Small turning shops load their lathes by hand. An operator lifts blanks and finished parts all shift, and at night the machine stands idle. They need a floor-mounted six-axis robot arm that stands between a rack and the lathe and loads the chuck. It works two shifts a day at 5 to 40 °C, among coolant mist and chips. Trucks pass close by, so its own cables must stay near its foot. If power or air fails, neither the arm nor the workpiece may drop.

We plan 60 arms a year. The maker is a small automation builder with general metalworking, fabrication, finishing and assembly. It can buy from foundries, forges, moulders, gear cutters, printing bureaus and drive and pneumatics catalogues.

| Need | Target or limit |
|---|---|
| Payload at the tool flange | 20 kg |
| Reach, turning axis to wrist centre, 300 to 900 mm above the foot | at least 1600 mm |
| Turn about the foot | at least 300° |
| Speed, three main axes / three wrist axes | at least 170 / 360 °/s |
| Repeatability at the flange | ±0.2 mm |
| Mass without cabinet | at most 330 kg |
| Own cables at floor level | within 600 mm of the turning axis |
| Main axes' hard stops | hold a runaway at full speed, reach and load, motor still driving |
| Starter hand, supplied with the arm | flat steel blanks to 1 kg, oily, in any position |
| Service | any motor changed on site without recabling |
| Tool interface | ISO 9409-1-50-4-M6 |
| Existing riser | four M16 on a 335 mm square; two 12 mm pins 260 mm apart, 170 mm left of its centre |
| Supply | separate 400 V drive cabinet; air at 6 bar |
| Works cost without cabinet | at most €20,000 |

---

**Reach, and what it costs the shoulder**

I put the shoulder axis, J2, 300 mm ahead of the turning axis and 505 mm above the foot. The worst height in the brief is then 900 mm, 395 mm above J2. Reaching 1600 mm there takes √(1300² + 395²) = 1359 mm from shoulder to wrist. I make the lower arm 660 mm. The forearm is 850 mm long on a line 200 mm above the elbow, which is √(850² + 200²) = 873 mm from elbow to wrist. Together they give 1533 mm, so at the required reach the elbow is still bent to about 124°. A dead straight elbow would lose a direction of motion.

The payload weighs 196 N and can hang 1.633 m from J2, which is 320 N m. I estimate 640 N m for the arm's own weight. That is 960 N m to hold, and it sizes the shoulder drive.

A parallel link would put the elbow drive down at the shoulder. Its motor and reducer weigh 17 kg, so it would save 17 × 9.81 × 0.66 = 110 N m. It would also add a second link with its bearings and take away elbow travel. A balancer adds parts too. A reducer rated at 1000 N m, with 2500 N m peak, carries the estimated load without either, so I build a plain serial arm.

The lower arm stands on one side only. A forked arm would need a second bearing and a wider casting. Here the forearm's centre plane passes through both the J2 and J3 reducers, so their main bearings see little overturning moment from weight.

**Drives**

A planetary gearbox with three arc minutes of play would let the flange swing 1933 × 0.00087 = 1.7 mm about J1. I use cycloidal reducers for J1 to J3 and strain-wave gears for J4 to J6.

- J1 and J2 share one drive: a 10 N m motor, up to 4000 rpm, through 121 to 1. They are set to 197 and 190 °/s. Weight puts no torque on J1, so its 2500 N m peak is for acceleration.
- J3 must hold 191 N m of payload and about 150 N m of forearm and wrist. It has 560 N m rated and turns at 208 °/s.
- J4 and J5 have 63 N m each, which holds 20 kg at 63 / 196 = 0.32 m from their axes. J6 has 25 N m, or 0.127 m. J4 and J5 run at 410 °/s and J6 at 620 °/s.

J4's forearm hangs on two taper roller bearings with centres 46 mm apart. About 290 N m at rest puts 6.3 kN on each, near a tenth of the dynamic rating of a 50 mm bearing.

The wrist motors lie across the fork and drive by toothed belts. Motors behind the elbow would need nested shafts through the forearm. Out here, 1.6 kg each at 650 and 525 mm costs J3 only 18 N m. The fork's throat is 135 mm deep. The tool's rotary air joint swings on 129 mm, so it passes.

Every motor has a spring-applied brake to keep the arm up without power. J2's must hold 960 / 121 = 7.9 N m; its torque isn't specified yet, and must be before ordering.

**Castings, and a cost limit at sixty a year**

Sixty arms a year cannot pay for dies, and cutting hollow links from solid wastes metal and hours. The links are therefore sand castings, cored, and machined where other pieces meet them. The base is cast iron and the turret ductile iron, because their weight does not load J2. The castings beyond J2 are A356 aluminium.

The lower arm's waist is about 188 × 99 mm with 11 mm walls. At 2500 N m it sees roughly 10 MPa, so casting and stiffness set the wall. Both its reducer seats are finished in one hold, to keep J2 and J3 parallel. Nine M12 screws at 55 kN hold its J2 carrier by friction: 9 × 55 kN × 0.15 × 70 mm = 5.2 kN m, twice the peak torque.

Shafts, adapters and bearing housings are turned, and the pinions are hobbed and hardened. The steel boxes, the brackets and the lower arm's covers are laser-cut sheet, folded or welded where needed. None of these needs a dedicated die. Motors, reducers, bearings, belts, seals, valves and conduit fittings are bought.

At the foot, J2's peak torque and the weight beyond it give about 2850 N m. Over 355 mm and two bolts that is 4 kN each. The blow at J2's stop, 63 kN × 0.13 m = 8.2 kN m, makes it about 12 kN, light work for an M16 of grade 8.8 with 91 kN proof load.

**Where the cables go**

A hollow J1 would carry the cables up the middle, but needs a dearer reducer and an offset motor. I put the motor on the axis and lead the cables outside. A chain in a tray would collect chips and take floor. Instead, one conduit runs half a turn round the base, with 1240 mm free between two clamps. It plugs in at a panel in the turret's junction box, so it can be replaced alone.

From there a second conduit follows the lower arm, loops behind the elbow and enters the forearm. A thin one brings air and valve signals to the elbow. The cost is a motor behind the lower arm, which limits J2 to 50° backward.

**Stopping a runaway**

Rubber buffers would store the energy and throw it back, so the stops yield and are then renewed. At J1 a dog bends the finger of a soft steel plate, which comes off the back of the standing robot. At J2 a 25 mm pin upsets an aluminium block. It resists with 63 kN, of which weight and motor take 26 kN. The rest over 20 mm absorbs 740 J, against an estimated 720 J. J3 works the same way with 35 kN, of which weight and peak torque take (1400 + 341) N m / 94.5 mm = 18.4 kN. The other 16.6 kN need 15 mm to absorb an estimated 250 J. A range of -83 to 98° would leave only 10 mm before the castings meet, so J3 ends 6° sooner each way, at -77 and 92°. That adds 9.9 mm and costs no reach, as the arm is straight at 75°.

**The starter hand**

A magnet leaves chips on steel blanks. Two 40 mm suction cups pull 2 × π × 18² × 0.06 = 122 N at 60 kPa, where the vacuum switch frees the move. Smooth rubber on oily steel has a friction of only about 0.1, so with a factor of three that would hold 0.41 kg on edge. For 1 kg the friction must be 3 × 9.81 / 122 = 0.24, so the cups are of a ribbed kind made for oily sheet. They are bought to hold at least 15 N each sideways on oiled steel at 60 kPa. A non-return valve keeps the vacuum if supply fails.

**Assembly and service**

The arm is built from the foot up. Each main motor goes in with its adapter and pinion as one unit, screwed down from outside. J4's gear, shaft and bearings are built into a cartridge on the bench; its motor follows from behind, with the wave generator. At J1 to J4 the cable glands sit in plates that lift out with the plugs on. The J5 and J6 motors unplug under the side covers.

**Against the brief**

- Payload: not shown yet. Estimated link masses give 960 of 1000 N m, a margin of 4% that weighing must confirm; failing that, J2 needs lighter links or a larger reducer. The spare 40 N m is gone if the load's centre lies 0.2 m beyond the flange. Lifting at full reach uses peak torque.
- Reach: met, 1781 mm at the worst height. Turn: met, 340°.
- Speed: met, 190 °/s on the slowest main axis and 410 °/s on the slowest wrist axis.
- Repeatability, two-shift life, temperature and sealing against mist: to be tested.
- Mass: to be weighed. The nearest arm of this class has 268 kg.
- Cables at floor level: 469 mm as laid at J1 zero; to be tested at both ends of travel, where the loop may touch the floor. If it does, or passes 600 mm, its length or clamps must change.
- Stops: to be tested. J1's runaway energy, and what its finger absorbs, must first be worked out. On paper J2 can absorb 37 kN × 24 mm = 888 J, against 720 J, and J3 16.6 kN × 19.9 mm = 330 J at peak motor torque, against 250 J. Its test is with the loaded forearm at full speed and peak torque, and must show that dog, screws, castings and main bearings bear the blow. Renewing the J2 or J3 blocks means parting the joint.
- Starter hand: to be tested on oiled blanks at 60 kPa, and for holding through a failure. The ribbed cups are bought to hold 2 × 15 = 30 N sideways, against 3 × 9.81 = 29.4 N for 1 kg on edge. With the hand fitted, J5 is kept within ±100°, short of the fork.
- Motor change: met, with the arm propped while a motor, and so its brake, is out. Tool flange: met, four M6 on a 50 mm circle. Riser: met, four 18 mm holes on a 335 mm square and two of 12 mm, 260 mm apart and 170 mm left of centre. Supply: met, with 400 V motors and an inlet for air at 6 bar.
- Cost: not costed; quotes for castings and drives must come before release. Sand castings, the on-axis J1 motor, the shared J1 and J2 drive and the outside cables serve it.

The conduit loops bend tightly at the ends of J1 to J4, so they are wear parts. Their radii there are still to be checked against what conduit and cables allow. Within its joint limits the arm can still meet its own base, turret or cable loop, the riser or the floor, so the controller must bar those poses, which are yet to be mapped.

design.py (build123d, millimetres) builds the pieces and their assembly, and ends with product, the parts list, where each made piece names the folder of its shop programs. Its other words: bodies: what moves as one, the first standing still; joins: how the copies of a body hold; joints: a tree, each at 0 in the pose drawn; couples: gears, screws, belts and cables; order: each copy with the way it comes from, and how far; show: about six seconds of the product at work; stands: false if it is held, hung or bolted down; mounted: what a wall, door or bench holds; yearly: how many are made in a year; spec: the ratings, loads, sizes and flows of such a product; drives: what moves each axis; tools: tool points with their payload; harnesses: wires and cables with their ends, holds and runs, cut to length. Part 1 of 5:

FILE: design.py
"""Six-axis lathe-tending robot arm, 20 kg. x is to the robot's right, y ahead, z up."""
import math
from collections import namedtuple
from functools import cache

from build123d import *


# ---- Axes
J2_AHEAD, J2_HIGH = 300, 505  # the height over the foot
ARM = 660  # J2 to J3
ELBOW_UP = 200  # J3 to the J4 line
FOREARM = 850  # J3 to the wrist centre, along J4
HAND = 100  # wrist centre to the tool flange
J3_POSE = 2
DRAFT = math.tan(math.radians(1.5))

# ---- Standard parts
PITCH = {3: 0.5, 4: 0.7, 5: 0.8, 6: 1, 8: 1.25, 10: 1.5, 12: 1.75, 16: 2}
CLEAR = {3: 3.4, 4: 4.5, 5: 5.5, 6: 6.6, 8: 9, 10: 11, 12: 13.5}  # ISO 273, medium
HEAD = {3: 5.5, 4: 7, 5: 8.5, 6: 10, 8: 13, 10: 16, 12: 18}  # ISO 4762
SOCKET = {3: 2.5, 4: 3, 5: 4, 6: 5, 8: 6, 10: 8, 12: 10}
PLAY, CLOSE_PLAY = 0.04, 0.02  # a spigot is so much smaller than its seat; less where it centres a pinion in its reducer (H6, h5)
PIPE, PIPE_PITCH, PIPE_LONG = 9.73, 0.907, 5.5  # G1/8
TIGHT, TAPER_TIGHT = 0.01, 0.03  # interference of a ball bearing's ring (k5, N6), and of a taper bearing's (n6, P7)
SEAL_TIGHT = 0.2  # a shaft seal's rubber rim is so much larger than its seat
LIP_GRIP = 0.2  # a seal's lip is drawn so far into its shaft
LEAD = 0.5  # lead-in of bores and spigots
# Cast edges, hole mouths, cut edges on curved skins and those of the junction cover are filed by hand before painting, and are drawn square
BREAK = 0.5  # chamfer on the long cut edges that a hand meets, of pieces too large to tumble
Ring = namedtuple("Ring", "bore outside width")
INPUT_SEAL, J4_SEAL, WRIST_SEAL = Ring(35, 52, 7), Ring(70, 90, 10), Ring(60, 72, 8)  # DIN 3760
J4_BEARING, J4_NUT = Ring(50, 80, 20), Ring(50, 70, 11)  # 32010 and KM 10
WRIST_BEARING, SHAFT_BEARING = Ring(55, 72, 9), Ring(12, 24, 6)  # 6811 and 6901
J4_INPUT_SEAL, SHAFT_SEAL = Ring(25, 40, 7), Ring(15, 21, 3)  # on the fast shafts of J4, and of J5 and J6
PINION_WASHER = Ring(6.7, 11, 1)  # bonded, as its screw reaches into grease
HARD_WASHER = {10: Ring(10.5, 20, 2), 12: Ring(13, 24, 2.5)}  # ISO 7089, 300 HV
Pin = namedtuple("Pin", "d long")
DOWEL, FORK_DOWEL, MAIN_DOWEL = Pin(6, 12), Pin(6, 16), Pin(8, 20)
# A diamond pin clocks a part that a spigot or a round dowel locates. Its head bears on two lands, which lie across the line to that spigot,
# so that the distance along this line may be 0.12 off (pin of 6) or 0.16 (pin of 8)
DIAMOND_PLAY, DIAMOND_LAND, DIAMOND_TIGHT = 0.06, 1.5, 0.02  # its shank is p6 in H7
ZERO_KEY = 4  # the gauge that is laid in an axis's two slots, or put through its two holes, to find its zero
Key = namedtuple("Key", "width length sunk")  # DIN 6885 A, square
MAIN_KEY, J4_KEY, WRIST_KEY = Key(6, 22, 3.5), Key(5, 14, 3), Key(4, 8, 2.5)

# ---- Servo motors: frame, length with the cap, cap, pilot, bolt circle, screw, shaft and its length
Motor = namedtuple("Motor", "side length cap pilot circle screw shaft stub key")
MAIN_MOTOR = Motor(115, 240, 47, 95, 130, 8, 19, 36, MAIN_KEY)
J3_MOTOR = MAIN_MOTOR._replace(length=187)
J4_MOTOR = Motor(85, 148, 36, 80, 100, 5, 14, 30, J4_KEY)
WRIST_MOTOR = Motor(60, 118, 26, 50, 70, 5, 11, 30, WRIST_KEY)
MOTOR_FLANGE, MOTOR_PILOT = 10, 3
TERMINAL, TERMINAL_HIGH, TERMINAL_BACK = 85, 53, 3  # the box ends so far short of the cap's end
GLAND, GLAND_APART, GLAND_LONG = 16, 36, 14
# Both glands sit in a plate that slides into the box's end and is held by the lid, so that the cables lift out with their plugs on
GLAND_PLATE, GLAND_SUNK, TONGUE = (60, 30, 5), 17, 2

# ---- Cycloidal reducers: size of the inside, case, its bolt circle and screws, the carrier's screws
Cycloid = namedtuple("Cycloid", "size case circle screw out_screw")
LARGE, SMALL = Cycloid(1, 210, 190, 10, 12), Cycloid(0.8, 176, 158, 8, 10)
CYCLOID_LONG, CARRIER, CARRIER_CIRCLE, CARRIER_DOWEL, CASE_DOWEL = 90, 175, 140, 50, 15  # at size 1; the case's dowel in degrees
MODULE, PINION_TEETH, CRANK_TEETH, PINS, BACKLASH = 1.25, 18, 54, 40, 0.06
PIN_CIRCLE, PIN, THROW = 160, 6, 1.25
CRANK_OUT = MODULE * (PINION_TEETH + CRANK_TEETH) / 2
MAIN_RATIO = 1 + PINS * CRANK_TEETH // PINION_TEETH
JOINT_WALL, ADAPTER, ADAPTER_SPIGOT = 22, 12, 70  # the wall between motor and reducer
ADAPTER_O_RING, ADAPTER_SCREWS, GREASE_INLET = 76, (127, 20), (10, -66)  # the inlet lies opposite the motor's terminal box
J1_MOTOR_TURN, J2_MOTOR_TURN = 180, 90
MAIN_ADAPTER, J3_ADAPTER = 164, 143

# ---- Strain-wave gears: pitch circle, flange, its bolt circle, body, length, output face and its bolt circle
Wave = namedtuple("Wave", "pitch flange circle body length face out_circle ratio")
J4_WAVE = Wave(63.5, 85, 75, 85, 34, 40, 30, 80)  # cup set, size 25
J5_WAVE = Wave(63.5, 107, 96, 86, 40, 67, 54, 80)  # unit, size 25
J6_WAVE = Wave(51, 93, 82, 72, 36, 56, 46, 50)  # unit, size 20
SPLINE = 9  # width of the circular splines

# ---- Base
FOOT, FOOT_THICK, FOOT_ROUND, FOOT_BOLTS, FOOT_PINS = 375, 25, 20, 335, 260
PLINTH, PLINTH_HIGH, NECK, NECK_HIGH, BASE_WALL = 304, 122, 296, 200, 12
DECK, HOLLOW, HOLLOW_ROUND = 26, PLINTH - 2 * BASE_WALL, 20

# The plate is dowelled and screwed to the back of the base, and comes off backward from the standing robot.
J1_STOP_OUT, J1_STOP_THICK, J1_STOP_LEVEL, J1_STOP_FOOT = 138, 25, 130, (200, 40)
FINGER_ROOT, FINGER_TIP, FINGER_TAPER, FINGER_HIGH, STOP_DOWEL = 40, 18, 54, 72, Pin(16, 50)
# J2, 720 J, and J3, 250 J: a hard pin or a dog runs in a groove of the lower arm, and at its end upsets a block of soft aluminium.
# That of J2 gives 63 kN, less 26 kN of weight and peak torque, over 20 mm of the 24 that are free; that of J3 35 kN, less 18 kN, over 15 mm of 20.
# arc: the block's length, and past: how far beyond the range it begins, in degrees
Stop = namedtuple("Stop", "radius groove block arc past material")
J2_STOP, J3_STOP = Stop(130, 29, 24, 34, 6.5, "aluminium 3003-H14"), Stop(94.5, 13, 10, 40, 8.5, "aluminium 5052-H32")
STOP_DEEP, BLOCK_HIGH = 21, 18
J2_PIN, PIN_TIGHT, PULL_TIGHT = Pin(25, 70), 0.04, 0.02  # the pull dowels are m6 in H7
# A dog: its oblong foot, which is sunk in a pocket, the length, width and height of its finger, and its two screws
Dog = namedtuple("Dog", "long wide thick finger across high screw span")
J1_DOG, J3_DOG = Dog(100, 28, 16, 22, 28, 22, 10, 72), Dog(84, 26, 10, 24, 10, STOP_DEEP, 6, 58)

# ---- Turret
SKIRT, SKIRT_LOW, POCKET, POCKET_IN, POCKET_FLOOR = 348, 228, 306, 276, 268
RIM_HIGH, RIM_SLOPE, TURRET_BACK = 406, 29, -126  # the rim's height on the axis
CUP, CUP_IN, CUP_FLOOR, CUP_SEAM, CUP_MOUTH, MOUTH_SLANT = 312, 276, 48, -55, 111, 7
MOUTH_LEAN = 3
COLUMN_BACK, COLUMN_SLOPE, COLUMN_ROUND = 116, 31, 30
COLUMN_LEFT, ARM_ROOM = -40, 338  # where the lower arm passes
J1_CASE, J2_CASE = POCKET_FLOOR - JOINT_WALL, CUP_FLOOR - JOINT_WALL
J1_OUTPUT, J2_OUTPUT = J1_CASE - CYCLOID_LONG, J2_CASE - CYCLOID_LONG

# ---- Elbow housing, from J3
DISC, DISC_FACE, DISC_RECESS, DISC_FLOOR = 214, 62, 178, 47
BARREL, BARREL_NOSE, BARREL_IN, BARREL_BACK, BARREL_FRONT = 151, 144, 137, -129, 142
NECK_THICK, NECK_WEB, RIB = 57, 26, 14
ELBOW_TOP = ELBOW_UP + 78
J3_CASE = DISC_FLOOR - JOINT_WALL
J3_OUTPUT = J3_CASE - CYCLOID_LONG * SMALL.size

# ---- Lower arm, from J2. Sections at even steps: half width, outer and inner face, their corner radii
ARM_ROWS = [(156, -186, -52, 16, 6), (147, -184, -52, 17, 10), (128, -176, -51, 20, 20), (114, -162, -45, 24, 27),
            (107, -151, -36, 27, 28), (103, -142, -30, 28, 28), (100, -135, -28, 28, 28), (97, -131, -29, 27, 27),
            (94, -132, -33, 26, 26), (92, -141, -43, 23, 25), (96, -156, -54, 18, 28), (106, -164, -48, 13, 26),
            (111, -160, -24, 10, 18)]
ARM_CROWN, CROWN_SLOPE = -143, 15  # the outer face leans in over the elbow boss
ARM_PARTING, ARM_WALL, ARM_FLOOR = -95, 11, 24
ARM_RING, SEAM = 215, 1
LOW_HATCH, LOW_SEAT, TOP_HATCH = 220, 264, 160
ARM_CLAMPS, CLAMP_AHEAD, CLAMP_SCREWS = (240, 490), 20, 96
ARM_PADS = -152
ARM_LUG = (-158, -102, ARM - 22)  # the end of the lug on the elbow boss

# ---- J4 cartridge, from J3 along J4
J4_FLANGE, J4_ADAPTER, CARTRIDGE, RING_THICK, RING_CIRCLE = 10, 12, 114, 16, 129
J4_SPLINE = J4_FLANGE + J4_ADAPTER + 8
J4_SHAFT_END = J4_SPLINE + J4_WAVE.length
J4_BEARINGS, J4_GREASE = (78, 124), (50, 104)
J4_HUB, J4_HUB_CIRCLE, J4_HUB_FACE = 100, 80, 174

# ---- Forearm and fork, from J3 along J4. Sections at even steps: half width, half height, corner radius
ROOT, FORK_JOINT, FORK_FLANGE = BARREL_FRONT + RING_THICK + SEAM, 420, 20
FOREARM_ROWS = [(72, 72, 69), (77, 70, 58), (87, 66, 40), (97, 63, 26), (104, 62, 20), (107, 62, 18)]
FOREARM_WALL, ROOT_WALL = 7, 16
CHEEK, CHEEK_IN, THROAT = 66, 48, 135  # the throat clears the flange and the rotary union
COVER_WALL, GASKET, GASKET_FITTED = 4, 2, 1.6
FOREARM_INLET = 365

# ---- Wrist
WRIST_BODY, WRIST_SIDE, WRIST_BACK, WRIST_FRONT, GEAR_ROOM = 93, 35, 44, 44, 35
J6_SEAT = WRIST_FRONT + 6
MITRE_MODULE, MITRE_TEETH, MITRE_FACE, MITRE_BACK = 1.5, 20, 6, 24
BELT_PITCH, BELT_WIDE, PULLEY_TEETH, J5_BELT, J6_BELT = 5, 9, 20, 500, 750  # HTD 5M
BELT_LAND, PULLEY_GROOVE, PULLEY_GROOVE_DEEP = 0.57, 3.4, 2.2  # HTD 5M
PULLEY_AT, HUB_LONG, PULLEY_RIM, SHAFT_END, COLLAR = 84, 12.5, 36, 11, 2
J5_SPAN, J6_SPAN = ((belt - PULLEY_TEETH * BELT_PITCH) / 2 for belt in (J5_BELT, J6_BELT))
MOTOR_PLATE, BELT_TAKE_UP = (84, 98, 4), 5
TOOL_FLANGE, TOOL_RECESS, TOOL_CIRCLE = 63, 31.5, 50  # ISO 9409-1-50-4-M6

# ---- Vacuum tool: the rotary union on the flange, and from its face the width and length of the three plates
SWIVEL, SWIVEL_LONG, SWIVEL_PORTS, SWIVEL_SLEEVE = 72, 24, 8, Ring(5.3, 8, 40)
TOOL_THICK, TOOL_BACK, TOOL_SHELF, CUP_BAR = 12, (100, 152), (180, 76), (80, 76)
TOOL_LOW, CUPS_APART, CUPS_OUT, SUCTION_CUP, CUP_STEM = -92, 50, 56, 40, 66

J1_RANGE, J2_RANGE, J3_RANGE = (-170, 170), (-155, 50), (-77, 92)  # J3 could go 6 further each way, but its stop needs the room
J4_RANGE, J5_RANGE, J6_RANGE = (-180, 180), (-150, 150), (-360, 360)


# ======== Features that many pieces share
UP, DOWN = (Align.CENTER, Align.CENTER, Align.MIN), (Align.CENTER, Align.CENTER, Align.MAX)
WAYS = {"+X": ((1, 0, 0), (0, 1, 0)), "-X": ((-1, 0, 0), (0, -1, 0)), "+Y": ((0, 1, 0), (-1, 0, 0)),
        "-Y": ((0, -1, 0), (1, 0, 0)), "+Z": ((0, 0, 1), (1, 0, 0)), "-Z": ((0, 0, -1), (1, 0, 0))}
CENTRE = [(0, 0)]
# kind: through, drilled (blind), tapped (blind), tapped through, reamed, seat (H7) or pocket; sink: a counterbore's diameter and depth
Holes = namedtuple("Holes", "name face spots d depth kind sink", defaults=("through", None))
Groove = namedtuple("Groove", "name face radius start end width depth")
Slot = namedtuple("Slot", "name face long wide depth")  # oblong, along the face's x


def facing(way, x=0, y=0, z=0):
    """The plane through x, y, z that looks that way."""
    return Plane((x, y, z), x_dir=WAYS[way][1], z_dir=WAYS[way][0])


def polar(radius, angle):
    return radius * math.cos(math.radians(angle)), radius * math.sin(math.radians(angle))


def on_circle(d, count, start=0):
    return [polar(d / 2, start + 360 * k / count) for k in range(count)]


def corners(wide, high, x=0, y=0):
    return [(x + i * wide / 2, y + j * high / 2) for i, j in ((1, 1), (-1, 1), (-1, -1), (1, -1))]


def turned(spots, angle):
    return [tuple(Vector(spot).rotate(Axis.Z, angle))[:2] for spot in spots]


def about(face, radius, angle, turn=0):
    """The plane on this face at that radius and angle. Its x points outward, or is turned on from there."""
    return Plane(face.location * Rot(0, 0, angle) * Pos(radius, 0) * Rot(0, 0, turn))


def sunk(m, depth=None):
    """The counterbore for a cap screw."""
    return math.ceil(HEAD[m] + 1), depth or m + 0.5


def drill(*patterns):
    """Cuts these holes into the part that is being built."""
    tools = []
    for h in patterns:
        r = h.d / 2
        mouth = [(r + LEAD, 0), (r, -LEAD)] if h.kind == "seat" else [(r, 0)]
        if h.sink:
            mouth = [(h.sink[0] / 2, 0), (h.sink[0] / 2, -h.sink[1]), (r, -h.sink[1])]
        floor = [(r, -h.depth), (0, -h.depth - (0.6 * r if h.kind == "drilled" else 0))]
        if h.kind == "tapped":
            core, deep = r - PITCH[h.d] / 2, h.depth + 2 * PITCH[h.d]
            floor = [(r, -h.depth), (core, -h.depth), (core, -deep), (0, -deep)]
        hole = spun([(0, 0), *mouth, *floor])
        tools += [h.face.location * Pos(x, y) * hole for x, y in h.spots]
    add(tools, mode=Mode.SUBTRACT)


def mill_slots(*slots):
    """Cuts these slots into the part that is being built."""
    add([slot_room(slot) for slot in slots], mode=Mode.SUBTRACT)


def slot_room(slot):
    with BuildPart() as room:
        with BuildSketch(slot.face):
            SlotOverall(slot.long, slot.wide)
        extrude(amount=-slot.depth)
    return room.part


def face_in(part, plane):
    """The part's largest face in this plane."""
    return max((face for face in part.faces().filter_by(plane) if abs(plane.to_local_coords(face.center()).Z) < 0.01), key=lambda face: face.area)


def zero_notch(axis, face, rim, angle):
    """A notch for the zero gauge, 3.5 deep in a rim of that radius."""
    return Slot(f"{axis} zero notch", about(face, rim + 2.5, angle), 12, ZERO_KEY, 7)


def dowel_hole(name, face, spot, dowel=MAIN_DOWEL):
    return Holes(name, face, [spot], dowel.d, dowel.long / 2 + 1, "reamed")


def dog_seat(axis, face, dog):
    """The pocket that takes a dog's blow, and the threads in its floor."""
    return (Slot(f"pocket of the {axis} dog", face, dog.long + 0.1, dog.wide + 0.1, dog.thick),
            Holes(f"{axis} dog screws", face.offset(-dog.thick), on_circle(dog.span, 2), dog.screw, 1.5 * dog.screw + 2, "tapped"))


def eye_seat(face, radius, angle, below):
    """A flat on a rim, and so far below the face the thread for an eyebolt M16, DIN 580."""
    at = about(face, radius, angle)
    return (Slot("seat of the eyebolt", about(face, radius + 10, angle, 90), 100, 20, below + 20),
            Holes("eyebolt", Plane(at.offset(-below).origin, z_dir=at.x_dir), CENTRE, 16, 28, "tapped"))


def outline(points):
    """A face through (u, v) or (u, v, corner radius)."""
    face = Face(Wire.make_polygon([p[:2] for p in points]))
    for u, v, radius in (p for p in points if len(p) > 2):
        face = face.fillet_2d(radius, [min(face.vertices(), key=lambda c: math.hypot(c.X - u, c.Y - v))])
    return face


def spun(profile, plane=Plane.XY):
    """A body of revolution about the plane's normal, through (radius, height) or (radius, height, corner radius)."""
    with BuildPart() as body:
        revolve(plane.location * (Plane.XZ * outline(profile)), Axis(plane.origin, plane.z_dir))
    return body.part


def stepped(outside, inside=()):
    """The profile of a turned piece from (diameter, from, to) in rising order, with a lead-in at each outer corner."""
    bore = [(d / 2, z) for d, a, b in inside for z in (a, b)] or [(0, outside[0][1]), (0, outside[-1][2])]
    points = [Vector(d / 2, z) for d, a, b in outside for z in (a, b)] + [Vector(p) for p in reversed(bore)]
    profile = []
    for before, p, after in zip(points[-1:] + points, points, points[1:] + points[:1]):
        come, go = p - before, after - p
        step = min(come.length, go.length)
        lead = LEAD if step > 0.8 else step
        broken = come.cross(go).Z > 0 and p.X > 0
        profile += [p - come.normalized() * lead, p + go.normalized() * lead] if broken else [p]
    return list(dict.fromkeys((round(p.X, 3), round(p.Y, 3)) for p in profile))


def drafted(plane, wide, high, radius, length, slope=DRAFT):
    """A block with round corners that stands on the plane and narrows as it rises."""
    lean = slope * length
    with BuildPart() as block:
        for at, less in ((0, 0), (length, lean)):
            with BuildSketch(plane.offset(at)):
                RectangleRounded(wide - 2 * less, high - 2 * less, radius - less)
        loft(ruled=True)
    return block.part


def link_section(low, high, half, r_low, r_high, parting=0):
    """A link's section, from low to high along the mould's pull, with draft to both sides of the parting."""
    a, b = half - DRAFT * (parting - low), half - DRAFT * (high - parting)
    return [(parting, -half), (high, -b, r_high), (high, b, r_high), (parting, half), (low, a, r_low), (low, -a, r_low)]


def round_end(section, plane, side):
    """The half barrel that closes a link at this section, on the side (1 or -1) of the plane's normal."""
    half = [(section[2][0], 0), *section[2:5], (section[4][0], 0)]
    with BuildPart() as end:
        revolve(plane * outline(half), Axis(plane.origin, plane.x_dir * side), 180)
    return end.part


def arc_groove(g):
    with BuildPart() as groove:
        with BuildSketch(g.face):
            with BuildLine(mode=Mode.PRIVATE) as line:
                CenterArc((0, 0), g.radius, g.start, g.end - g.start)
            SlotArc(line.edge(), g.width)
        extrude(amount=-g.depth)
    return groove.part


def carrier_spots(gear):
    """Three screws in each of the carrier's three posts."""
    return [polar(CARRIER_CIRCLE * gear.size / 2, post + side) for post in (90, 210, 330) for side in (-21, 0, 21)]


def drive_seat(name, floor, gear, turn=0):
    """The holes in the wall between a main motor and its reducer. The adapter's threads are blind, as grease lies behind them."""
    behind = Plane(floor.offset(-JOINT_WALL).origin, floor.x_dir, -floor.z_dir)
    return {"case": Holes(f"{name} case screws", floor, on_circle(gear.circle, 12), CLEAR[gear.screw], JOINT_WALL),
            "dowel": dowel_hole(f"{name} case dowel", behind, polar(gear.circle / 2, -CASE_DOWEL)),
            "adapter": Holes(f"{name} adapter screws", floor, turned(corners(*ADAPTER_SCREWS), turn), 6, 13, "tapped"),
            "grease": Holes(f"{name} grease inlet", floor, turned([GREASE_INLET], turn), 6, JOINT_WALL, "tapped through"),
            "spigot": Holes(f"{name} adapter seat", floor, CENTRE, ADAPTER_SPIGOT, JOINT_WALL, "seat")}


# ======== Base
# The connector box stands off on two bosses, behind the foot, so that a socket reaches the rear floor bolts from above
CONNECTOR_PAD, CONNECTOR_MIDDLE, CONNECTOR_BOSSES, BOSS_WIDE, BOSS_HIGH = -190, 53, 180, 28, 78
J1_STOP_SEAT = facing("-Y", y=13 - J1_STOP_OUT, z=J1_STOP_LEVEL)
STOP_SCREW_SPOTS, STOP_DOWEL_SPOTS = on_circle(48, 2) + on_circle(104, 2), on_circle(160, 2)
STOP_FLAT, J1_ZERO = 16 - J1_STOP_OUT, [(-126, 0)]  # the neck is cut back for the stop's finger to bend; a pin of 8 finds the zero
STOP_RECESS = Slot("seat of the J1 stop", facing("+Z", y=J1_STOP_SEAT.origin.Y - 20, z=J1_STOP_LEVEL + J1_STOP_FOOT[1] / 2), J1_STOP_FOOT[0] + 40, 40, J1_STOP_FOOT[1] + 1)
# A saddle clamp: its eye, that eye's height over the foot, and its two screws
Saddle = namedtuple("Saddle", "eye high span screw")
# The clamp leads the conduit upward, so that its loop stands off the floor
LOOP_CONDUIT = 48
BASE_CLAMP, BASE_CLAMP_RISE = Saddle(LOOP_CONDUIT, 60, 68, 6), 27
BASE_CLAMP_SEAT = about(Plane((76 * DRAFT - PLINTH / 2, -70, 76), (DRAFT, 0, 1), (-1, 0, DRAFT)), 0, -BASE_CLAMP_RISE)
GREASE_FLAT = facing("-X", 7 - NECK / 2, 5, J1_OUTPUT - 8)
BASE_HOLES = {
    "anchors": Holes("floor bolts", facing("+Z", z=FOOT_THICK), corners(FOOT_BOLTS, FOOT_BOLTS), 18, FOOT_THICK, sink=(32, 2)),
    "pins": Holes("locating holes", facing("+Z", z=FOOT_THICK), corners(340, FOOT_PINS)[1:3], 12, FOOT_THICK, "reamed"),
    "jacks": Holes("levelling screws", facing("-Z"), corners(346, 180), 10, FOOT_THICK, "tapped through"),
    "deck": Holes("deck", facing("+Z", z=SKIRT_LOW), CENTRE, LARGE.case + 8, SKIRT_LOW - J1_OUTPUT - 4, "pocket"),
    "seat": Holes("J1 carrier seat", facing("+Z", z=J1_OUTPUT + 4), CENTRE, CARRIER, 4, "seat"),
    "sump": Holes("grease sump", facing("+Z", z=J1_OUTPUT), [(-16, 0)], 80, 12, "pocket"),
    "dowel": dowel_hole("J1 carrier dowel", facing("+Z", z=J1_OUTPUT), (0, CARRIER_DOWEL)),
    "stop": Holes("J1 stop screws", J1_STOP_SEAT, STOP_SCREW_SPOTS, 12, 24, "tapped"),
    "stop dowels": Holes("J1 stop dowels", J1_STOP_SEAT, STOP_DOWEL_SPOTS, STOP_DOWEL.d, STOP_DOWEL.long - J1_STOP_THICK + 1, "reamed"),
    "zero": Holes("J1 zero hole", facing("+Z", z=NECK_HIGH), J1_ZERO, 8, 12, "reamed"),
    "clamp": Holes("conduit clamp screws", BASE_CLAMP_SEAT, [(x * BASE_CLAMP.span / 2, 0) for x in (-1, 1)], 6, BASE_WALL + 1, "tapped through"),
    "carrier": Holes("J1 carrier screws", facing("-Z", z=J1_OUTPUT - DECK), [(x, -y) for x, y in carrier_spots(LARGE)],
                     CLEAR[12], DECK, sink=(28, 2)),
    "channel": Holes("grease channel", GREASE_FLAT, CENTRE, 6.8, 88),
    "grease": Holes("grease outlet", GREASE_FLAT, CENTRE, 8, 11, "tapped"),
    "box": Holes("connector box screws", facing("-Y", y=CONNECTOR_PAD, z=CONNECTOR_MIDDLE), corners(CONNECTOR_BOSSES, 30), 6, 13, "tapped")}


@cache
def base_body():
    """The outside: foot, square plinth, round neck, and the bosses for the J1 stop and the connector box."""
    neck, collar = NECK / 2, LARGE.case / 2 + 13
    with BuildPart() as body:
        add(drafted(Plane.XY, PLINTH, PLINTH, 26, PLINTH_HIGH))
        fillet(body.edges().group_by(Axis.Z)[-1], 4)
        add(drafted(Plane.XY, FOOT, FOOT, FOOT_ROUND, FOOT_THICK))
        fillet(body.faces().filter_by(Plane.XY).sort_by(Axis.Z)[1].inner_wires()[0].edges(), 6)
        fillet(face_in(body, Plane.XY.offset(FOOT_THICK)).outer_wire().edges(), 2)
        add(spun([(0, PLINTH_HIGH - 10), (neck - 4, PLINTH_HIGH - 10), (neck - 7, NECK_HIGH, 3), (collar, NECK_HIGH, 3),
                  (collar - 1, SKIRT_LOW - 2), (0, SKIRT_LOW - 2)]))
        add(drafted(facing("+Z", y=J1_STOP_SEAT.origin.Y + 18, z=PLINTH_HIGH - 6), J1_STOP_FOOT[0] + 14, 44, 8, 34))
        for x, _ in on_circle(CONNECTOR_BOSSES, 2):
            add(drafted(facing("+Z", x, CONNECTOR_PAD + 22), BOSS_WIDE, 52, 6, BOSS_HIGH))
    return body.part


@cache
def base_rooms():
    """The hollow under the deck and the well above it."""
    with BuildPart() as under:
        add(drafted(Plane.XY.offset(-10), HOLLOW, HOLLOW, HOLLOW_ROUND, PLINTH_HIGH - BASE_WALL + 10))
        fillet(under.edges().group_by(Axis.Z)[-1], 8)
        add(spun([(0, 90), (124, 90), (122, J1_OUTPUT - DECK, 8), (0, J1_OUTPUT - DECK)]))
        with BuildSketch(facing("+X", *J1_STOP_SEAT.origin)):  # the beam behind the J1 stop
            RectangleRounded(66, 66, 8)
        extrude(amount=PLINTH / 2, both=True, mode=Mode.SUBTRACT)
    return under.part, spun([(0, J1_OUTPUT + 7), (103, J1_OUTPUT + 7, 4), (106, SKIRT_LOW + 10), (0, SKIRT_LOW + 10)])


def foot_chamfers():
    """What breaks the foot's lower edges: round its outline with the two bosses, and round the hollow."""
    top = facing("-Z", z=2 * BREAK)
    with BuildPart() as chamfers:
        Box(FOOT + 20, FOOT + 20, 2 * BREAK, align=UP)
        add(drafted(top, FOOT + 2 * BREAK, FOOT + 2 * BREAK, FOOT_ROUND + BREAK, 2 * BREAK, slope=1), mode=Mode.SUBTRACT)
        with Locations((0, CONNECTOR_PAD + 10)), GridLocations(CONNECTOR_BOSSES, 0, 2, 1):
            add(drafted(top, BOSS_WIDE + 2 * BREAK, 20 + 2 * BREAK, 2, 2 * BREAK, slope=1), mode=Mode.SUBTRACT)
        add(drafted(Plane.XY, HOLLOW + BREAK, HOLLOW + BREAK, HOLLOW_ROUND + BREAK / 2, 2 * BREAK, slope=1))
    return chamfers.part


def make_base():
    with BuildPart() as base:
        add(base_body())
        add(base_rooms(), mode=Mode.SUBTRACT)
        split(bisect_by=facing("+Y", y=CONNECTOR_PAD))
        add(foot_chamfers(), mode=Mode.SUBTRACT)
        with Locations(GREASE_FLAT.origin - (10, 0, 12)):
            Box(20, 90, NECK_HIGH, align=UP, mode=Mode.SUBTRACT)
        with Locations((0, STOP_FLAT - 25, STOP_RECESS.face.origin.Z)):
            Box(NECK, 50, NECK_HIGH, align=UP, mode=Mode.SUBTRACT)
        mill_slots(STOP_RECESS)
        drill(*BASE_HOLES.values())
    return base.part


# ======== Turret
J1_FLOOR, J2_FLOOR = facing("+Z", z=POCKET_FLOOR), facing("+X", CUP_FLOOR, J2_AHEAD, J2_HIGH)
J1_SEAT, J2_SEAT = drive_seat("J1", J1_FLOOR, LARGE, J1_MOTOR_TURN), drive_seat("J2", J2_FLOOR, LARGE, J2_MOTOR_TURN)
TURRET_UNDER, TURRET_LEFT = facing("-Z", z=SKIRT_LOW), facing("-X", CUP_SEAM, J2_AHEAD, J2_HIGH)
FLOOR_FACED = MAIN_ADAPTER + 16
J1_DOG_POCKET, J1_DOG_THREADS = dog_seat("J1", about(TURRET_UNDER, J1_STOP_OUT, -90, 90), J1_DOG)
# The robot is lifted on two slings, of 2000 from an eyebolt here and of 1450 from one on the lower arm, which come out once it is bolted down.
# It is first set to J2 = 35 and J3 = 60, where the forearm is upright behind both slings and the robot stands on its foot unbolted
TURRET_EYE_FLAT, TURRET_EYE = eye_seat(TURRET_LEFT, CUP / 2 - 4, 125, 40)
LOOP_CLAMP_SEAT = facing("-Z", 164, 5, SKIRT_LOW)
J2_ZERO = -19  # at the zero of J2, a flank of the turret's pad and one of the arm's lug lie in this plane
TURRET_HOLES = {
    "J1 floor": Holes("pocket floor", J1_FLOOR.offset(6), CENTRE, FLOOR_FACED, 6, "pocket"),
    "J2 floor": Holes("cup floor", J2_FLOOR.offset(6), CENTRE, FLOOR_FACED, 6, "pocket"),
    "J1 heads": Holes("spot faces", J1_FLOOR.offset(4), J1_SEAT["case"].spots, 20, 4, "pocket"),
    "J2 heads": Holes("spot faces", J2_FLOOR.offset(4), J2_SEAT["case"].spots, 20, 4, "pocket"),
    "J1 case": Holes("J1 case seat", TURRET_UNDER, CENTRE, LARGE.case, J1_CASE - SKIRT_LOW, "seat"),
    "J2 room": Holes("room round the J2 case", TURRET_LEFT, CENTRE, LARGE.case + 12, J2_CASE - CUP_SEAM - 12, "pocket"),
    "J2 case": Holes("J2 case seat", facing("-X", J2_CASE - 12, J2_AHEAD, J2_HIGH), CENTRE, LARGE.case, 12, "seat"),
    "J1 stop": J1_DOG_THREADS, "eye": TURRET_EYE._replace(depth=31, kind="tapped through"),
    "J2 stop": Holes("J2 stop pin", TURRET_LEFT, [(0, -J2_STOP.radius)], J2_PIN.d - PIN_TIGHT, J2_PIN.long - STOP_DEEP + 1, "reamed"),
    "drain": Holes("drain of the pocket", TURRET_UNDER, [polar(124, 160)], 8, POCKET_FLOOR + 4 - SKIRT_LOW),
    "zero": Holes("J1 zero hole", TURRET_UNDER, J1_ZERO, 8, POCKET_FLOOR + 5 - SKIRT_LOW, "reamed"),
    "clamp": Holes("conduit clamp screws", LOOP_CLAMP_SEAT, on_circle(64, 2, 90), 6, 13, "tapped"),
    "box": Holes("junction box screws", facing("-Y", y=TURRET_BACK, z=244), [(x, 0) for x in (-90, -50, 50, 90)], 6, 13, "tapped")}
ARM_RELIEF = Groove("relief for the arm", TURRET_LEFT.offset(50), ARM_ROOM / 2 + 5, -30, -2, 38, 56)  # lets it run on to the end of its stop
J1_FLAT = Slot("flat on the J1 pad", facing("+X", SKIRT / 2 + 6, 5, 262), 100, 12, 11)
J2_FLANK = Slot("J2 zero flank", about(Plane(TURRET_LEFT.location * Pos(ZERO_KEY / 2 - J2_ZERO, 0)), CUP / 2 + 7, 90), 16, ZERO_KEY, 10)


def column_outline(x):
    """The column from the side, at x: its front runs from the skirt up to the cup."""
    less = DRAFT * abs(x)
    chin = Vector(J2_AHEAD, J2_HIGH) + polar(CUP / 2 - less - 1, COLUMN_SLOPE - 90)
    back = COLUMN_BACK + less
    toe = chin.X - (chin.Y - SKIRT_LOW) / math.tan(math.radians(COLUMN_SLOPE))
    return Plane.YZ.offset(x) * outline([(back, SKIRT_LOW), (toe, SKIRT_LOW), (chin.X, chin.Y), (J2_AHEAD, J2_HIGH), (back, J2_HIGH)])


@cache
def turret_body():
    """The outside: the drum round J1, and the column that carries the shoulder's cup."""
    skirt, drum, cup = SKIRT / 2, POCKET / 2, CUP / 2
    slant, lean = (math.tan(math.radians(a)) for a in (MOUTH_SLANT, MOUTH_LEAN))
    mouth = Plane((CUP_MOUTH, J2_AHEAD, J2_HIGH), z_dir=(-1, -slant, -lean))
    with BuildPart() as body:
        loft([column_outline(x) for x in (COLUMN_LEFT, 0, 170)], ruled=True)
        split(bisect_by=mouth)
        fillet(body.edges().sort_by_distance((150, COLUMN_BACK, 360))[0], COLUMN_ROUND)
        add(spun([(0, SKIRT_LOW), (drum, SKIRT_LOW), (drum, J2_HIGH), (0, J2_HIGH)], Plane.XY.rotated((0, 0, -90))))
        fillet(body.edges().sort_by_distance((102, COLUMN_BACK, 360))[0], 9)
        for side in (-1, 1):  # the rim
            split(bisect_by=Plane((0, 0, RIM_HIGH), z_dir=(side * DRAFT, *polar(1, RIM_SLOPE - 90))))
        add(spun([(0, SKIRT_LOW), (skirt + 1, SKIRT_LOW), (skirt + 1, 241), (skirt - 1, 243), (skirt - 1, 259, 5), (drum + 1, 261, 11),
                  (drum - 3, 281), (0, 281)],
                 Plane.XY.rotated((0, 0, -90))))
        add(spun([(0, CUP_SEAM), (cup + DRAFT * CUP_SEAM, CUP_SEAM), (cup, 0), (cup - DRAFT * 170, 170), (0, 170)],
                 facing("+X", 0, J2_AHEAD, J2_HIGH)).split(mouth))
        add(drafted(facing("+X", skirt - 14, 5, 244), 54, 29, 4, 19))  # pad with a machined flat
        add(drafted(facing("-X", 0, J2_AHEAD + 4.5, J2_HIGH + cup - 4), 53, 25, 3, -CUP_SEAM))  # pad for the J2 zero mark
    return body.part


@cache
def turret_rooms():
    """The J1 motor's pocket, the J2 motor's cup, the room for the J2 reducer, and the hollow in the column."""
    pocket = spun([(0, 3), (POCKET_IN / 2, 3, 10), (POCKET_IN / 2, 260), (0, 260)], J1_FLOOR)
    cup = spun([(0, 3), (CUP_IN / 2 - 2, 3, 8), (CUP_IN / 2 + 1, 110), (0, 110)], J2_FLOOR)
    deep = J2_CASE - CUP_SEAM
    reducer = spun([(0, 3 - deep), (101, 3 - deep, 4), (102, 15 - deep, 3), (122, 15 - deep, 8), (125, 40), (0, 40)], TURRET_LEFT)
    reducer -= spun([(0, 14 - deep), (24, 14 - deep), (24, 40), (0, 40)], about(TURRET_LEFT, J2_STOP.radius + 7, -90))  # boss of the stop pin
    with BuildPart() as column:
        extrude(Plane.YZ.offset(CUP_SEAM - 40) * outline([(160, 250, 12), (275, 330, 8), (205, 362, 60), (160, 412, 8)]), 195, dir=(1, 0, 0))
        fillet(column.edges().group_by(Axis.X)[-1], 6)
    with BuildPart() as gate:  # where the cables leave the pocket
        with BuildSketch(facing("-Y", y=-105, z=POCKET_FLOOR + 58)):
            RectangleRounded(112, 108, 8)
        extrude(amount=70)
    return pocket + gate.part, cup, reducer, column.part


@cache
def turret_milled():
    with BuildPart() as turret:
        add(turret_body())
        add(turret_rooms(), mode=Mode.SUBTRACT)
        split(bisect_by=facing("+Y", y=TURRET_BACK))
        drill(*TURRET_HOLES.values(), *J1_SEAT.values(), *J2_SEAT.values())
        add(arc_groove(ARM_RELIEF), mode=Mode.SUBTRACT)
        mill_slots(J1_DOG_POCKET, J1_FLAT, J2_FLANK, TURRET_EYE_FLAT)
    return turret.part


def turret_edges(turret, plane):
    """The long outer edges of the underside or of the seam, which are broken."""
    return [edge for edge in face_in(turret, plane).outer_wire().edges() if edge.length > 150]


def make_turret():
    with BuildPart() as turret:
        add(turret_milled())
        for plane in (TURRET_UNDER, TURRET_LEFT):
            chamfer(turret_edges(turret, plane), BREAK)
    return turret.part


# ======== Lower arm
ARM_LOW_OUT, ARM_TOP_OUT = ARM_ROWS[0][1] + 3, -112  # the faces under the covers
LOW_FACE, TOP_FACE = facing("+X", CUP_SEAM - SEAM), facing("+X", -SEAM, z=ARM)
LOW_FLOOR, TOP_FLOOR = facing("-X", J2_OUTPUT - ARM_FLOOR - 2), facing("-X", J3_OUTPUT - ARM_FLOOR - 2, z=ARM)
ARM_EYE_FLAT, ARM_EYE = eye_seat(TOP_FACE, ARM_RING / 2 - 0.5, 55, 57)
J3_ZERO = -45  # the angle of the notches in the arm's ring and the elbow's disc
ARM_ZEROS = [Slot("J2 zero flank", about(facing("+X", -30, J2_ZERO - 10), 184, 90), 50, 20, 14), zero_notch("J3", TOP_FACE, ARM_RING / 2, J3_ZERO)]
# For each stop: its face, and the angles at which its two blocks begin
ARM_STOPS = {J2_STOP: (LOW_FACE, -90 - J2_RANGE[1] - J2_STOP.past, -90 - J2_RANGE[0] + J2_STOP.past),
             J3_STOP: (TOP_FACE, 90 + J3_POSE + J3_RANGE[0] - J3_STOP.past, 90 + J3_POSE + J3_RANGE[1] + J3_STOP.past)}


def stop_groove(stop):
    """It ends just behind the round ends of its blocks."""
    face, start, end = ARM_STOPS[stop]
    beyond = stop.arc - math.degrees(((stop.groove - stop.block) / 2 - 0.2) / stop.radius)
    return Groove("stop groove", face, stop.radius, start - beyond, end + beyond, stop.groove, STOP_DEEP)


def block_threads(stop):
    face, start, end = ARM_STOPS[stop]
    return Holes("stop block screws", face.offset(-STOP_DEEP), [polar(stop.radius, a) for a in (start - stop.arc, end + stop.arc)], 4, 8.5, "tapped")


ARM_HOLES = {
    "low face": Holes("shoulder face", LOW_FACE.offset(16), CENTRE, ARM_ROOM, 16, "pocket"),
    "J2 room": Holes("room round the J2 case", LOW_FACE, CENTRE, LARGE.case + 4, CUP_SEAM - SEAM - J2_OUTPUT - 4, "pocket"),
    "J2 seat": Holes("J2 carrier seat", facing("+X", J2_OUTPUT + 4), CENTRE, CARRIER, 4, "seat"),
    "J2 sump": Holes("J2 grease sump", facing("+X", J2_OUTPUT), CENTRE, 40, 10, "pocket"),
    "J3 room": Holes("room round the J3 case", TOP_FACE, CENTRE, SMALL.case + 4, -SEAM - J3_OUTPUT - 4, "pocket"),
    "J3 seat": Holes("J3 carrier seat", facing("+X", J3_OUTPUT + 4, z=ARM), CENTRE, CARRIER * SMALL.size, 4, "seat"),
    "J3 sump": Holes("J3 grease sump", facing("+X", J3_OUTPUT, z=ARM), CENTRE, 40, 10, "pocket"),
    "low cover seat": Holes("seat of the shoulder cover", facing("-X", ARM_LOW_OUT - 6), CENTRE, LOW_SEAT, 6, "pocket"),
    "low cover rim": Holes("rim round the shoulder cover", facing("-X", ARM_ROWS[0][1]), CENTRE, LOW_SEAT, ARM_LOW_OUT - ARM_ROWS[0][1], "seat"),  # its edge is broken
    "top cover seat": Holes("seat of the elbow cover", facing("-X", ARM_TOP_OUT - 56, z=ARM), CENTRE, TOP_HATCH + 32, 56, "pocket"),
    "J2 carrier": Holes("J2 carrier screws", LOW_FLOOR, carrier_spots(LARGE), CLEAR[12], ARM_FLOOR + 2, sink=(28, 2)),
    "J3 carrier": Holes("J3 carrier screws", TOP_FLOOR, carrier_spots(SMALL), CLEAR[10], ARM_FLOOR + 2, sink=(22, 2)),
    "J2 fixture": Holes("room for the fixture's bolts", facing("+X", J2_OUTPUT), carrier_spots(LARGE)[1::3], 15, 5, "drilled"),
    "J3 fixture": Holes("room for the fixture's bolts", facing("+X", J3_OUTPUT, z=ARM), carrier_spots(SMALL)[1::3], 15, 5, "drilled"),
    "J2 dowel": dowel_hole("J2 carrier dowel", facing("+X", J2_OUTPUT), (0, CARRIER_DOWEL)),
    "J3 dowel": dowel_hole("J3 carrier dowel", facing("+X", J3_OUTPUT, z=ARM), (0, CARRIER_DOWEL * SMALL.size)),
    "J2 blocks": block_threads(J2_STOP), "J3 blocks": block_threads(J3_STOP), "eye": ARM_EYE,
    "J2 grease": Holes("J2 grease outlet", LOW_FLOOR, CENTRE, 8, ARM_FLOOR - 8, "tapped through", (20, 2)),
    "J3 grease": Holes("J3 grease outlet", TOP_FLOOR, CENTRE, 8, ARM_FLOOR - 8, "tapped through", (20, 2)),
    "low cover": Holes("shoulder cover screws", facing("-X", ARM_LOW_OUT), on_circle(LOW_HATCH + 20, 6), 5, 11, "tapped"),
    "top cover": Holes("elbow cover screws", facing("-X", ARM_TOP_OUT, z=ARM), on_circle(TOP_HATCH + 16, 6), 5, 11, "tapped"),
    "clamps": Holes("conduit clamp screws", facing("-X", ARM_PADS), [(y, z) for z in ARM_CLAMPS for y in (-CLAMP_AHEAD - CLAMP_SCREWS / 2, CLAMP_SCREWS / 2 - CLAMP_AHEAD)], 6, 14, "tapped"),
    "low spare": Holes("lower fixing hole", facing("+X", -27, z=269), CENTRE, 8, 20, "tapped through"),
    "top spare": Holes("upper fixing hole", facing("+X", -38, 7, 486), CENTRE, 8, 20, "tapped through")}
ARM_GROOVES = [stop_groove(stop) for stop in ARM_STOPS]


def arm_hull(wall=0):
    """The arm's flowing body with a half barrel at each end, less a wall."""
    planes = [Plane.XY.offset(ARM * k / (len(ARM_ROWS) - 1)) for k in range(len(ARM_ROWS))]
    sections = [link_section(low + wall, high - wall, half - wall, max(r0 - wall, 6), max(r1 - wall, 6), ARM_PARTING)
                for half, low, high, r0, r1 in ARM_ROWS]
    with BuildPart() as hull:
        loft([plane * outline(section) for plane, section in zip(planes, sections)])
        add([round_end(sections[0], planes[0], -1), round_end(sections[-1], planes[-1], 1)])
    return hull.part


@cache
def arm_body():
    ring, parting = ARM_RING / 2, facing("-X", ARM_PARTING)
    with BuildPart() as body:
        add(arm_hull())
        split(bisect_by=Plane((ARM_CROWN, 0, ARM), z_dir=(1, 0, -math.tan(math.radians(CROWN_SLOPE)))))
        add(spun([(0, -90), (ring + 2, -90), (ring, 0), (0, 0)], TOP_FACE))  # the ring that meets the elbow
        add(spun([(0, 50), (LOW_HATCH / 2 + 21, 50), (LOW_HATCH / 2 + 19, 92), (0, 92)], parting))  # seat of the cover
        for x, out, long in ((-105, 10, 80), (ARM_LUG[0], 32, 66)):  # lug on the elbow boss
            with BuildSketch(facing("-X", x, *ARM_LUG[1:]).rotated((6, 0, 0))):
                RectangleRounded(out, long, 3)
        loft()
        add(drafted(facing("+X", -56, -26, 184), 26, 26, 3, 22))  # lug for the J2 zero mark
        for x, y, z, wide in ((-45, -26, 192, 23), (-44, -34, 218, 27), (-44, -58, 262, 34)):  # the rib that runs out from it, up the arm
            with BuildSketch(facing("+Z", x, y, z)):
                RectangleRounded(21, wide, 5)
        loft()
        for z in ARM_CLAMPS:  # pads for the conduit clamps
            add(drafted(facing("-X", -122, CLAMP_AHEAD, z), 116, 34, 8, -122 - ARM_PADS))
    return body.part


@cache
def arm_room():
    """The cored inside, open under both covers."""
    with BuildPart() as room:
        add(arm_hull(ARM_WALL))
        for floor, d in ((LOW_FLOOR, CUP + 10), (TOP_FLOOR, ARM_RING)):  # the walls that the carriers are screwed to
            add(spun([(0, -70), (d / 2 + 30, -70), (d / 2, 0, 10), (0, 0)], floor), mode=Mode.SUBTRACT)
        for out, z, d, rim in ((ARM_LOW_OUT, 0, LOW_HATCH, 18), (ARM_TOP_OUT, ARM, TOP_HATCH, 27)):  # the hatches and their rims
            with Locations(facing("-X", out + 16, z=z)):
                Cylinder(d / 2 + rim, 100, align=UP, mode=Mode.SUBTRACT)
            with Locations(facing("-X", out + 26, z=z)):
                Cylinder(d / 2, out - ARM_ROWS[0][1] + 60, align=UP)
    return room.part


def make_lower_arm():
    with BuildPart() as arm:
        add(arm_body())
        add(arm_room(), mode=Mode.SUBTRACT)
        drill(*ARM_HOLES.values())
        add([arc_groove(g) for g in ARM_GROOVES], mode=Mode.SUBTRACT)
        mill_slots(ARM_EYE_FLAT, *ARM_ZEROS)
    return arm.part


# ======== Elbow housing
J3_FLOOR, J4_LINE = facing("+X", DISC_FLOOR), facing("+Y", z=ELBOW_UP)
J3_SEAT = drive_seat("J3", J3_FLOOR, SMALL)
J3_DOG_POCKET, J3_DOG_THREADS = dog_seat("J3", about(facing("-X"), J3_STOP.radius + (J3_DOG.wide - J3_DOG.across) / 2, 90, 90), J3_DOG)
J4_ZERO = 77  # the pad and the lug with the slot for its zero, from the axis
ELBOW_ZEROS = [zero_notch("J3", facing("-X"), DISC / 2, 180 - J3_ZERO), Slot("J4 zero slot", facing("+X", J4_ZERO, BARREL_FRONT - 6, ELBOW_UP), 24, ZERO_KEY, 3)]
HOLDER_AT, HOLDER_SPOTS = Plane((0, 52, ELBOW_TOP), x_dir=polar(1, 65), z_dir=(0, 0, 1)), [(0, -8), (0, 8)]
ELBOW_HOLES = {
    "recess": Holes("recess round the motor", facing("+X", DISC_FACE), CENTRE, DISC_RECESS, DISC_FACE - DISC_FLOOR, "pocket"),
    "J3 case": Holes("J3 case seat", facing("-X"), CENTRE, SMALL.case, J3_CASE, "seat"),
    "J3 stop": J3_DOG_THREADS,
    "grease": Holes("ways to the J4 grease plugs", facing("-X", -BARREL / 2, z=ELBOW_UP), [(-y, 0) for y in J4_GREASE], 18, 18),
    "heads": Holes("room for the holder's screws", HOLDER_AT, HOLDER_SPOTS, 10, 3, "pocket"),
    "J4 seat": Holes("J4 cartridge seat", J4_LINE.offset(BARREL_FRONT), CENTRE, CARTRIDGE, 30, "seat"),
    "J4 ring": Holes("J4 cartridge screws", J4_LINE.offset(BARREL_FRONT), on_circle(RING_CIRCLE, 8, 22.5), 6, 14, "tapped"),
    "bracket": Holes("valve bracket screws", facing("+Z", z=ELBOW_TOP), corners(26, 76, y=56), 6, 13, "tapped")}


def neck_outline(x):
    less = DRAFT * x
    return Plane.YZ.offset(x) * outline([(less - 102, 14), (100 - less, 14), (92 - less, 186), (less - 124, 160)])


def neck_hollow(back_low, back_high, front_low, front_high):
    """The hollow between two ribs, which blends into the disc below and the barrel above."""
    low, high = 50, 153
    with BuildPart() as hollow:
        for x, top, less in ((NECK_WEB, 123, 3), (NECK_THICK + 1, high, 0)):
            back, front = (a + (b - a) * (top - low) / (high - low) for a, b in ((back_low, back_high), (front_low, front_high)))
            with BuildSketch(Plane.YZ.offset(x)):
                Polygon((back_low + less, low), (front_low - less, low), (front - less, top), (back + less, top), align=None)
                Circle(DISC / 2 - 5 + less, mode=Mode.SUBTRACT)
        loft(ruled=True)
        fillet([e for e in hollow.edges() if e.center().X < NECK_THICK], 8)
    return hollow.part

@cache
def elbow_body():
    """The outside: the J3 disc, the J4 barrel, and the ribbed neck between them."""
    barrel = BARREL / 2
    with BuildPart() as body:
        loft([neck_outline(0), neck_outline(NECK_THICK)], ruled=True)
        fillet(body.edges().group_by(Axis.X)[-1], 6)
        add([neck_hollow(-86, -108, 4 - RIB / 2, 4 - RIB / 2), neck_hollow(4 + RIB / 2, 4 + RIB / 2, 82, 78)], mode=Mode.SUBTRACT)
        add(spun([(0, 0), (DISC / 2, 0), (DISC / 2 - 4, DISC_FACE, 4), (0, DISC_FACE)], facing("+X")))
        add(spun([(0, BARREL_BACK), (barrel, BARREL_BACK, 3), (barrel, 60, 200), (BARREL_NOSE / 2, BARREL_FRONT), (0, BARREL_FRONT)], J4_LINE))
        with BuildSketch(facing("+Z", y=42, z=ELBOW_TOP)):  # pad for the valve bracket
            RectangleRounded(44, 128, 8)
        extrude(amount=-14)
        add(drafted(facing("+X", 60, BARREL_FRONT - 13, ELBOW_UP), 24, 30, 4, J4_ZERO - 60))  # pad for the J4 zero mark
    return body.part


@cache
def elbow_room():
    """The J4 motor's cup with its side window, and the way for the cartridge."""
    cup, way = BARREL_IN / 2, CARTRIDGE / 2
    with BuildPart() as room:
        add(spun([(0, BARREL_BACK - 40), (cup, BARREL_BACK - 40), (cup, 4, 5), (way + 2, 4, 3), (way + 2, BARREL_FRONT - 28),
                  (way - 3, BARREL_FRONT - 23), (way - 3, BARREL_FRONT + 40), (0, BARREL_FRONT + 40)], J4_LINE))
        with BuildSketch(facing("+X", 10, -91, ELBOW_UP + 4)):
            RectangleRounded(158, 106, 14)
        extrude(amount=85)
    return room.part


def make_elbow_housing():
    with BuildPart() as elbow:
        add(elbow_body())
        add(elbow_room(), mode=Mode.SUBTRACT)
        drill(*ELBOW_HOLES.values(), *J3_SEAT.values())
        mill_slots(J3_DOG_POCKET, *ELBOW_ZEROS)
    return elbow.part


# ======== Forearm, fork and side covers
FORK_SPOTS = corners(168, 26) + corners(168, 76)
FORK_DOWELS = [(-84, 0), (84, 0)]
INLET_FACE = facing("-X", -FOREARM_ROWS[-1][0], FOREARM_INLET)
FOREARM_HOLES = {
    "seat": Holes("J4 hub seat", facing("-Y", y=ROOT), CENTRE, J4_HUB, J4_HUB_FACE - ROOT, "seat"),
    "hub": Holes("J4 hub screws", facing("-Y", y=J4_HUB_FACE), on_circle(J4_HUB_CIRCLE, 8, 22.5), CLEAR[8], ROOT_WALL),
    "hub dowel": Holes("J4 hub dowel", facing("-Y", y=J4_HUB_FACE), [(0, J4_HUB_CIRCLE / 2)], 6, 9, "reamed"),
    "heads": Holes("spot faces", facing("+Y", y=J4_HUB_FACE + ROOT_WALL + 6), on_circle(J4_HUB_CIRCLE, 8, 22.5), 18, 8, "pocket"),
    "fork": Holes("fork screws", facing("+Y", y=FORK_JOINT), FORK_SPOTS, 6, 13, "tapped"),
    "dowels": Holes("fork dowels", facing("+Y", y=FORK_JOINT), FORK_DOWELS, 6, 8, "reamed"),
    "inlet": Holes("cable inlet", INLET_FACE, CENTRE, 36, 18, "pocket"),
    "flange": Holes("conduit flange screws", INLET_FACE, corners(42, 42), 4, 18, "tapped through")}
FOREARM_ZERO = Slot("J4 zero slot", facing("+X", J4_ZERO, ROOT + 11), 32, ZERO_KEY, 3)
RETAINER_CIRCLE, J5_ZERO = 86, 65  # the gauge goes through retainer and cheek into the wrist, at this angle of that circle
J5_ZERO_SPOT = [polar(RETAINER_CIRCLE / 2, 90 + J5_ZERO)]
MOTOR_BAYS = {"+X": FOREARM - J5_SPAN, "-X": FOREARM - J6_SPAN}
COVER_SPOTS = [(y, z) for y in (458, 587, 712, 795) for z in (-52.5, 52.5)]
PLATE_SPOTS = corners(60, 80)
# Each cover is shut by a wall ahead of the fork's screws, and lies on a gasket all round
COVER_RIM, BULKHEAD, GASKET_WIDE = CHEEK + GASKET_FITTED, FORK_JOINT + FORK_FLANGE + 12, 6
FRAME_SPOTS = corners(124, 50)
FORK_TOP, SPACER_FOOT = Plane((0, 557, FOREARM_ROWS[-1][1]), x_dir=(0, 1, 0), z_dir=(-DRAFT, 0, 1)), 64
FORK_UNDER = Plane((0, 690, -FOREARM_ROWS[-1][1]), x_dir=(-1, 0, DRAFT), z_dir=(-DRAFT, 0, -1))
FORK_HOLES = {
    "forearm": Holes("fork screws", facing("-Y", y=FORK_JOINT), FORK_SPOTS, CLEAR[6], FORK_FLANGE),
    "dowels": Holes("fork dowels", facing("-Y", y=FORK_JOINT), FORK_DOWELS, 6, 9, "reamed"),
    "J5 seat": Holes("J5 unit seat", facing("+X", CHEEK, FOREARM), CENTRE, J5_WAVE.body, CHEEK - CHEEK_IN, "seat"),
    "bearing": Holes("wrist bearing seat", facing("-X", -CHEEK, FOREARM), CENTRE, WRIST_BEARING.outside, CHEEK - CHEEK_IN, "seat"),
    "J5 unit": Holes("J5 unit screws", facing("+X", CHEEK, FOREARM), on_circle(J5_WAVE.circle, 8, 22.5), 5, CHEEK - CHEEK_IN, "tapped through"),
    "retainer": Holes("retainer screws", facing("-X", -CHEEK, FOREARM), on_circle(RETAINER_CIRCLE, 4, 45), 4, 10, "tapped"),
    "zero": Holes("J5 zero hole", facing("-X", -CHEEK, FOREARM), J5_ZERO_SPOT, ZERO_KEY, CHEEK - CHEEK_IN + 1, "reamed"),
    "zero plug": Holes("plug of the J5 zero hole", facing("-X", -CHEEK, FOREARM), J5_ZERO_SPOT, 5, 6, "tapped"),
    "frames": Holes("tie frame screws", facing("-Y", y=FORK_JOINT), FRAME_SPOTS, 4, 8, "tapped"),
    "J5 plate": Holes("J5 motor plate screws", facing("+X", CHEEK, MOTOR_BAYS["+X"]), PLATE_SPOTS, 5, 12, "tapped through"),
    "J6 plate": Holes("J6 motor plate screws", facing("-X", -CHEEK, MOTOR_BAYS["-X"]), PLATE_SPOTS, 5, 12, "tapped through"),
    "clamp": Holes("conduit clamp screws", FORK_TOP, [(x * SPACER_FOOT / 2, 25) for x in (-1, 1)], 4, 9, "tapped through"),
    "clip": Holes("conduit clip screw", FORK_UNDER, [(20, 0)], 4, 9, "tapped through"),
    "right cover": Holes("cover screws", facing("+X", CHEEK), COVER_SPOTS, 4, 8, "tapped"),
    "left cover": Holes("cover screws", facing("-X", -CHEEK), [(-y, z) for y, z in COVER_SPOTS], 4, 8, "tapped")}
COVER_HOLES = Holes("cover screws", facing("+X", FOREARM_ROWS[-1][0]), COVER_SPOTS, CLEAR[4], FOREARM_ROWS[-1][0] - COVER_RIM, sink=sunk(4, 7.5))


def forearm_section(row, wall=0):
    wide, high, radius = (size - wall for size in row)
    return link_section(-wide, wide, high, radius, radius)


def forearm_hull(wall=0):
    step = (FORK_JOINT - ROOT) / (len(FOREARM_ROWS) - 1)
    with BuildPart() as hull:
        loft([facing("-Y", y=ROOT + k * step) * outline(forearm_section(row, wall)) for k, row in enumerate(FOREARM_ROWS)])
    return hull.part


@cache
def forearm_body():
    with BuildPart() as body:
        add(forearm_hull())
        add(drafted(facing("+X", 66, ROOT + 13), 22, 10, 2, J4_ZERO - 66))  # lug for the J4 zero mark
        add(drafted(INLET_FACE.offset(-12), 60, 60, 8, 12))  # pad for the conduit's flange
    return body.part


@cache
def forearm_room():
    """The cored inside, between the root's wall and the flange for the fork."""
    start, end = J4_HUB_FACE + ROOT_WALL, FORK_JOINT - FORK_FLANGE
    with BuildPart() as room:
        add(forearm_hull(FOREARM_WALL))
        with Locations(facing("+Y", y=start)):
            Box(300, 300, end - start, align=UP, mode=Mode.INTERSECT)
            Cylinder(22, 2 * (start - ROOT + 40))
        with BuildSketch(facing("+Y", y=end)):
            RectangleRounded(148, 100, 16)
        extrude(amount=FORK_FLANGE + 40)
    return room.part


def make_forearm():
    with BuildPart() as forearm:
        add(forearm_body())
        add(forearm_room(), mode=Mode.SUBTRACT)
        drill(*FOREARM_HOLES.values())
        mill_slots(FOREARM_ZERO)
    return forearm.part


def fork_hull(wall=0, start=FORK_JOINT):
    """The skin that fork and side covers are cut from."""
    section, plane = forearm_section(FOREARM_ROWS[-1], wall), facing("-Y", y=FOREARM)
    with BuildPart() as hull:
        extrude(plane * outline(section), FOREARM - start, dir=(0, -1, 0))
        add(round_end(section, plane, -1))
    return hull.part


@cache
def fork_room():
    """The bay of the two wrist motors, with a window to each side."""
    start, end = FORK_JOINT - 40, FOREARM - THROAT - 10
    with BuildPart() as room:
        with Locations((0, (start + end) / 2, 0)):
            Box(2 * CHEEK - 24, end - start, 106)
        fillet(room.edges(), 9)
        with BuildSketch(facing("+X", y=580)):
            RectangleRounded(242, 68, 8)
        extrude(amount=CHEEK + 30, both=True)
    return room.part


def fork_body(stock=0):
    """The skin less the side covers. As cast, the flange's back has draft."""
    step = FORK_JOINT + FORK_FLANGE
    with BuildPart() as body:
        add(fork_hull())
        for side in (-1, 1):
            with BuildSketch():
                add(outline([(side * (CHEEK + stock), step + stock), (side * 110, step + stock / 2), (side * 110, FOREARM + 70), (side * (CHEEK + stock), FOREARM + 70)]))
            extrude(amount=70, both=True, mode=Mode.SUBTRACT)
    return body.part


def fork_throat():
    """The gap for the wrist."""
    with BuildPart() as throat:
        with BuildSketch(facing("+Z", y=FOREARM)):
            RectangleRounded(2 * CHEEK_IN, 2 * THROAT, 11)
        extrude(amount=90, both=True)
    return throat.part


def make_fork():
    with BuildPart() as fork:
        add(fork_body())
        add([fork_throat(), fork_room()], mode=Mode.SUBTRACT)
        drill(*FORK_HOLES.values())
    return fork.part


def cover_room():
    """The side cover's inside, between its screw bosses and on both sides of its wall."""
    with BuildPart() as room:
        add(fork_hull(COVER_WALL))
        for y, z in COVER_SPOTS:
            add(drafted(facing("-X", FOREARM_ROWS[-1][0] + 2, y, z * 1.1), 15, 24, 7, 54), mode=Mode.SUBTRACT)
        add(drafted(facing("-X", FOREARM_ROWS[-1][0] + 2, BULKHEAD), GASKET_WIDE + 2, 140, 2, 54), mode=Mode.SUBTRACT)
    return room.part


def cover_shell(stock=0):
    """The right side cover as cast; the left is the same piece turned over."""
    with BuildPart() as shell:
        add(fork_hull(start=FORK_JOINT + FORK_FLANGE + 0.5 - stock))
        add(cover_room(), mode=Mode.SUBTRACT)
        split(bisect_by=facing("+X", COVER_RIM - stock))
    return shell.part


def make_side_cover():
    with BuildPart() as cover:
        add(cover_shell())
        drill(COVER_HOLES)
    return cover.part
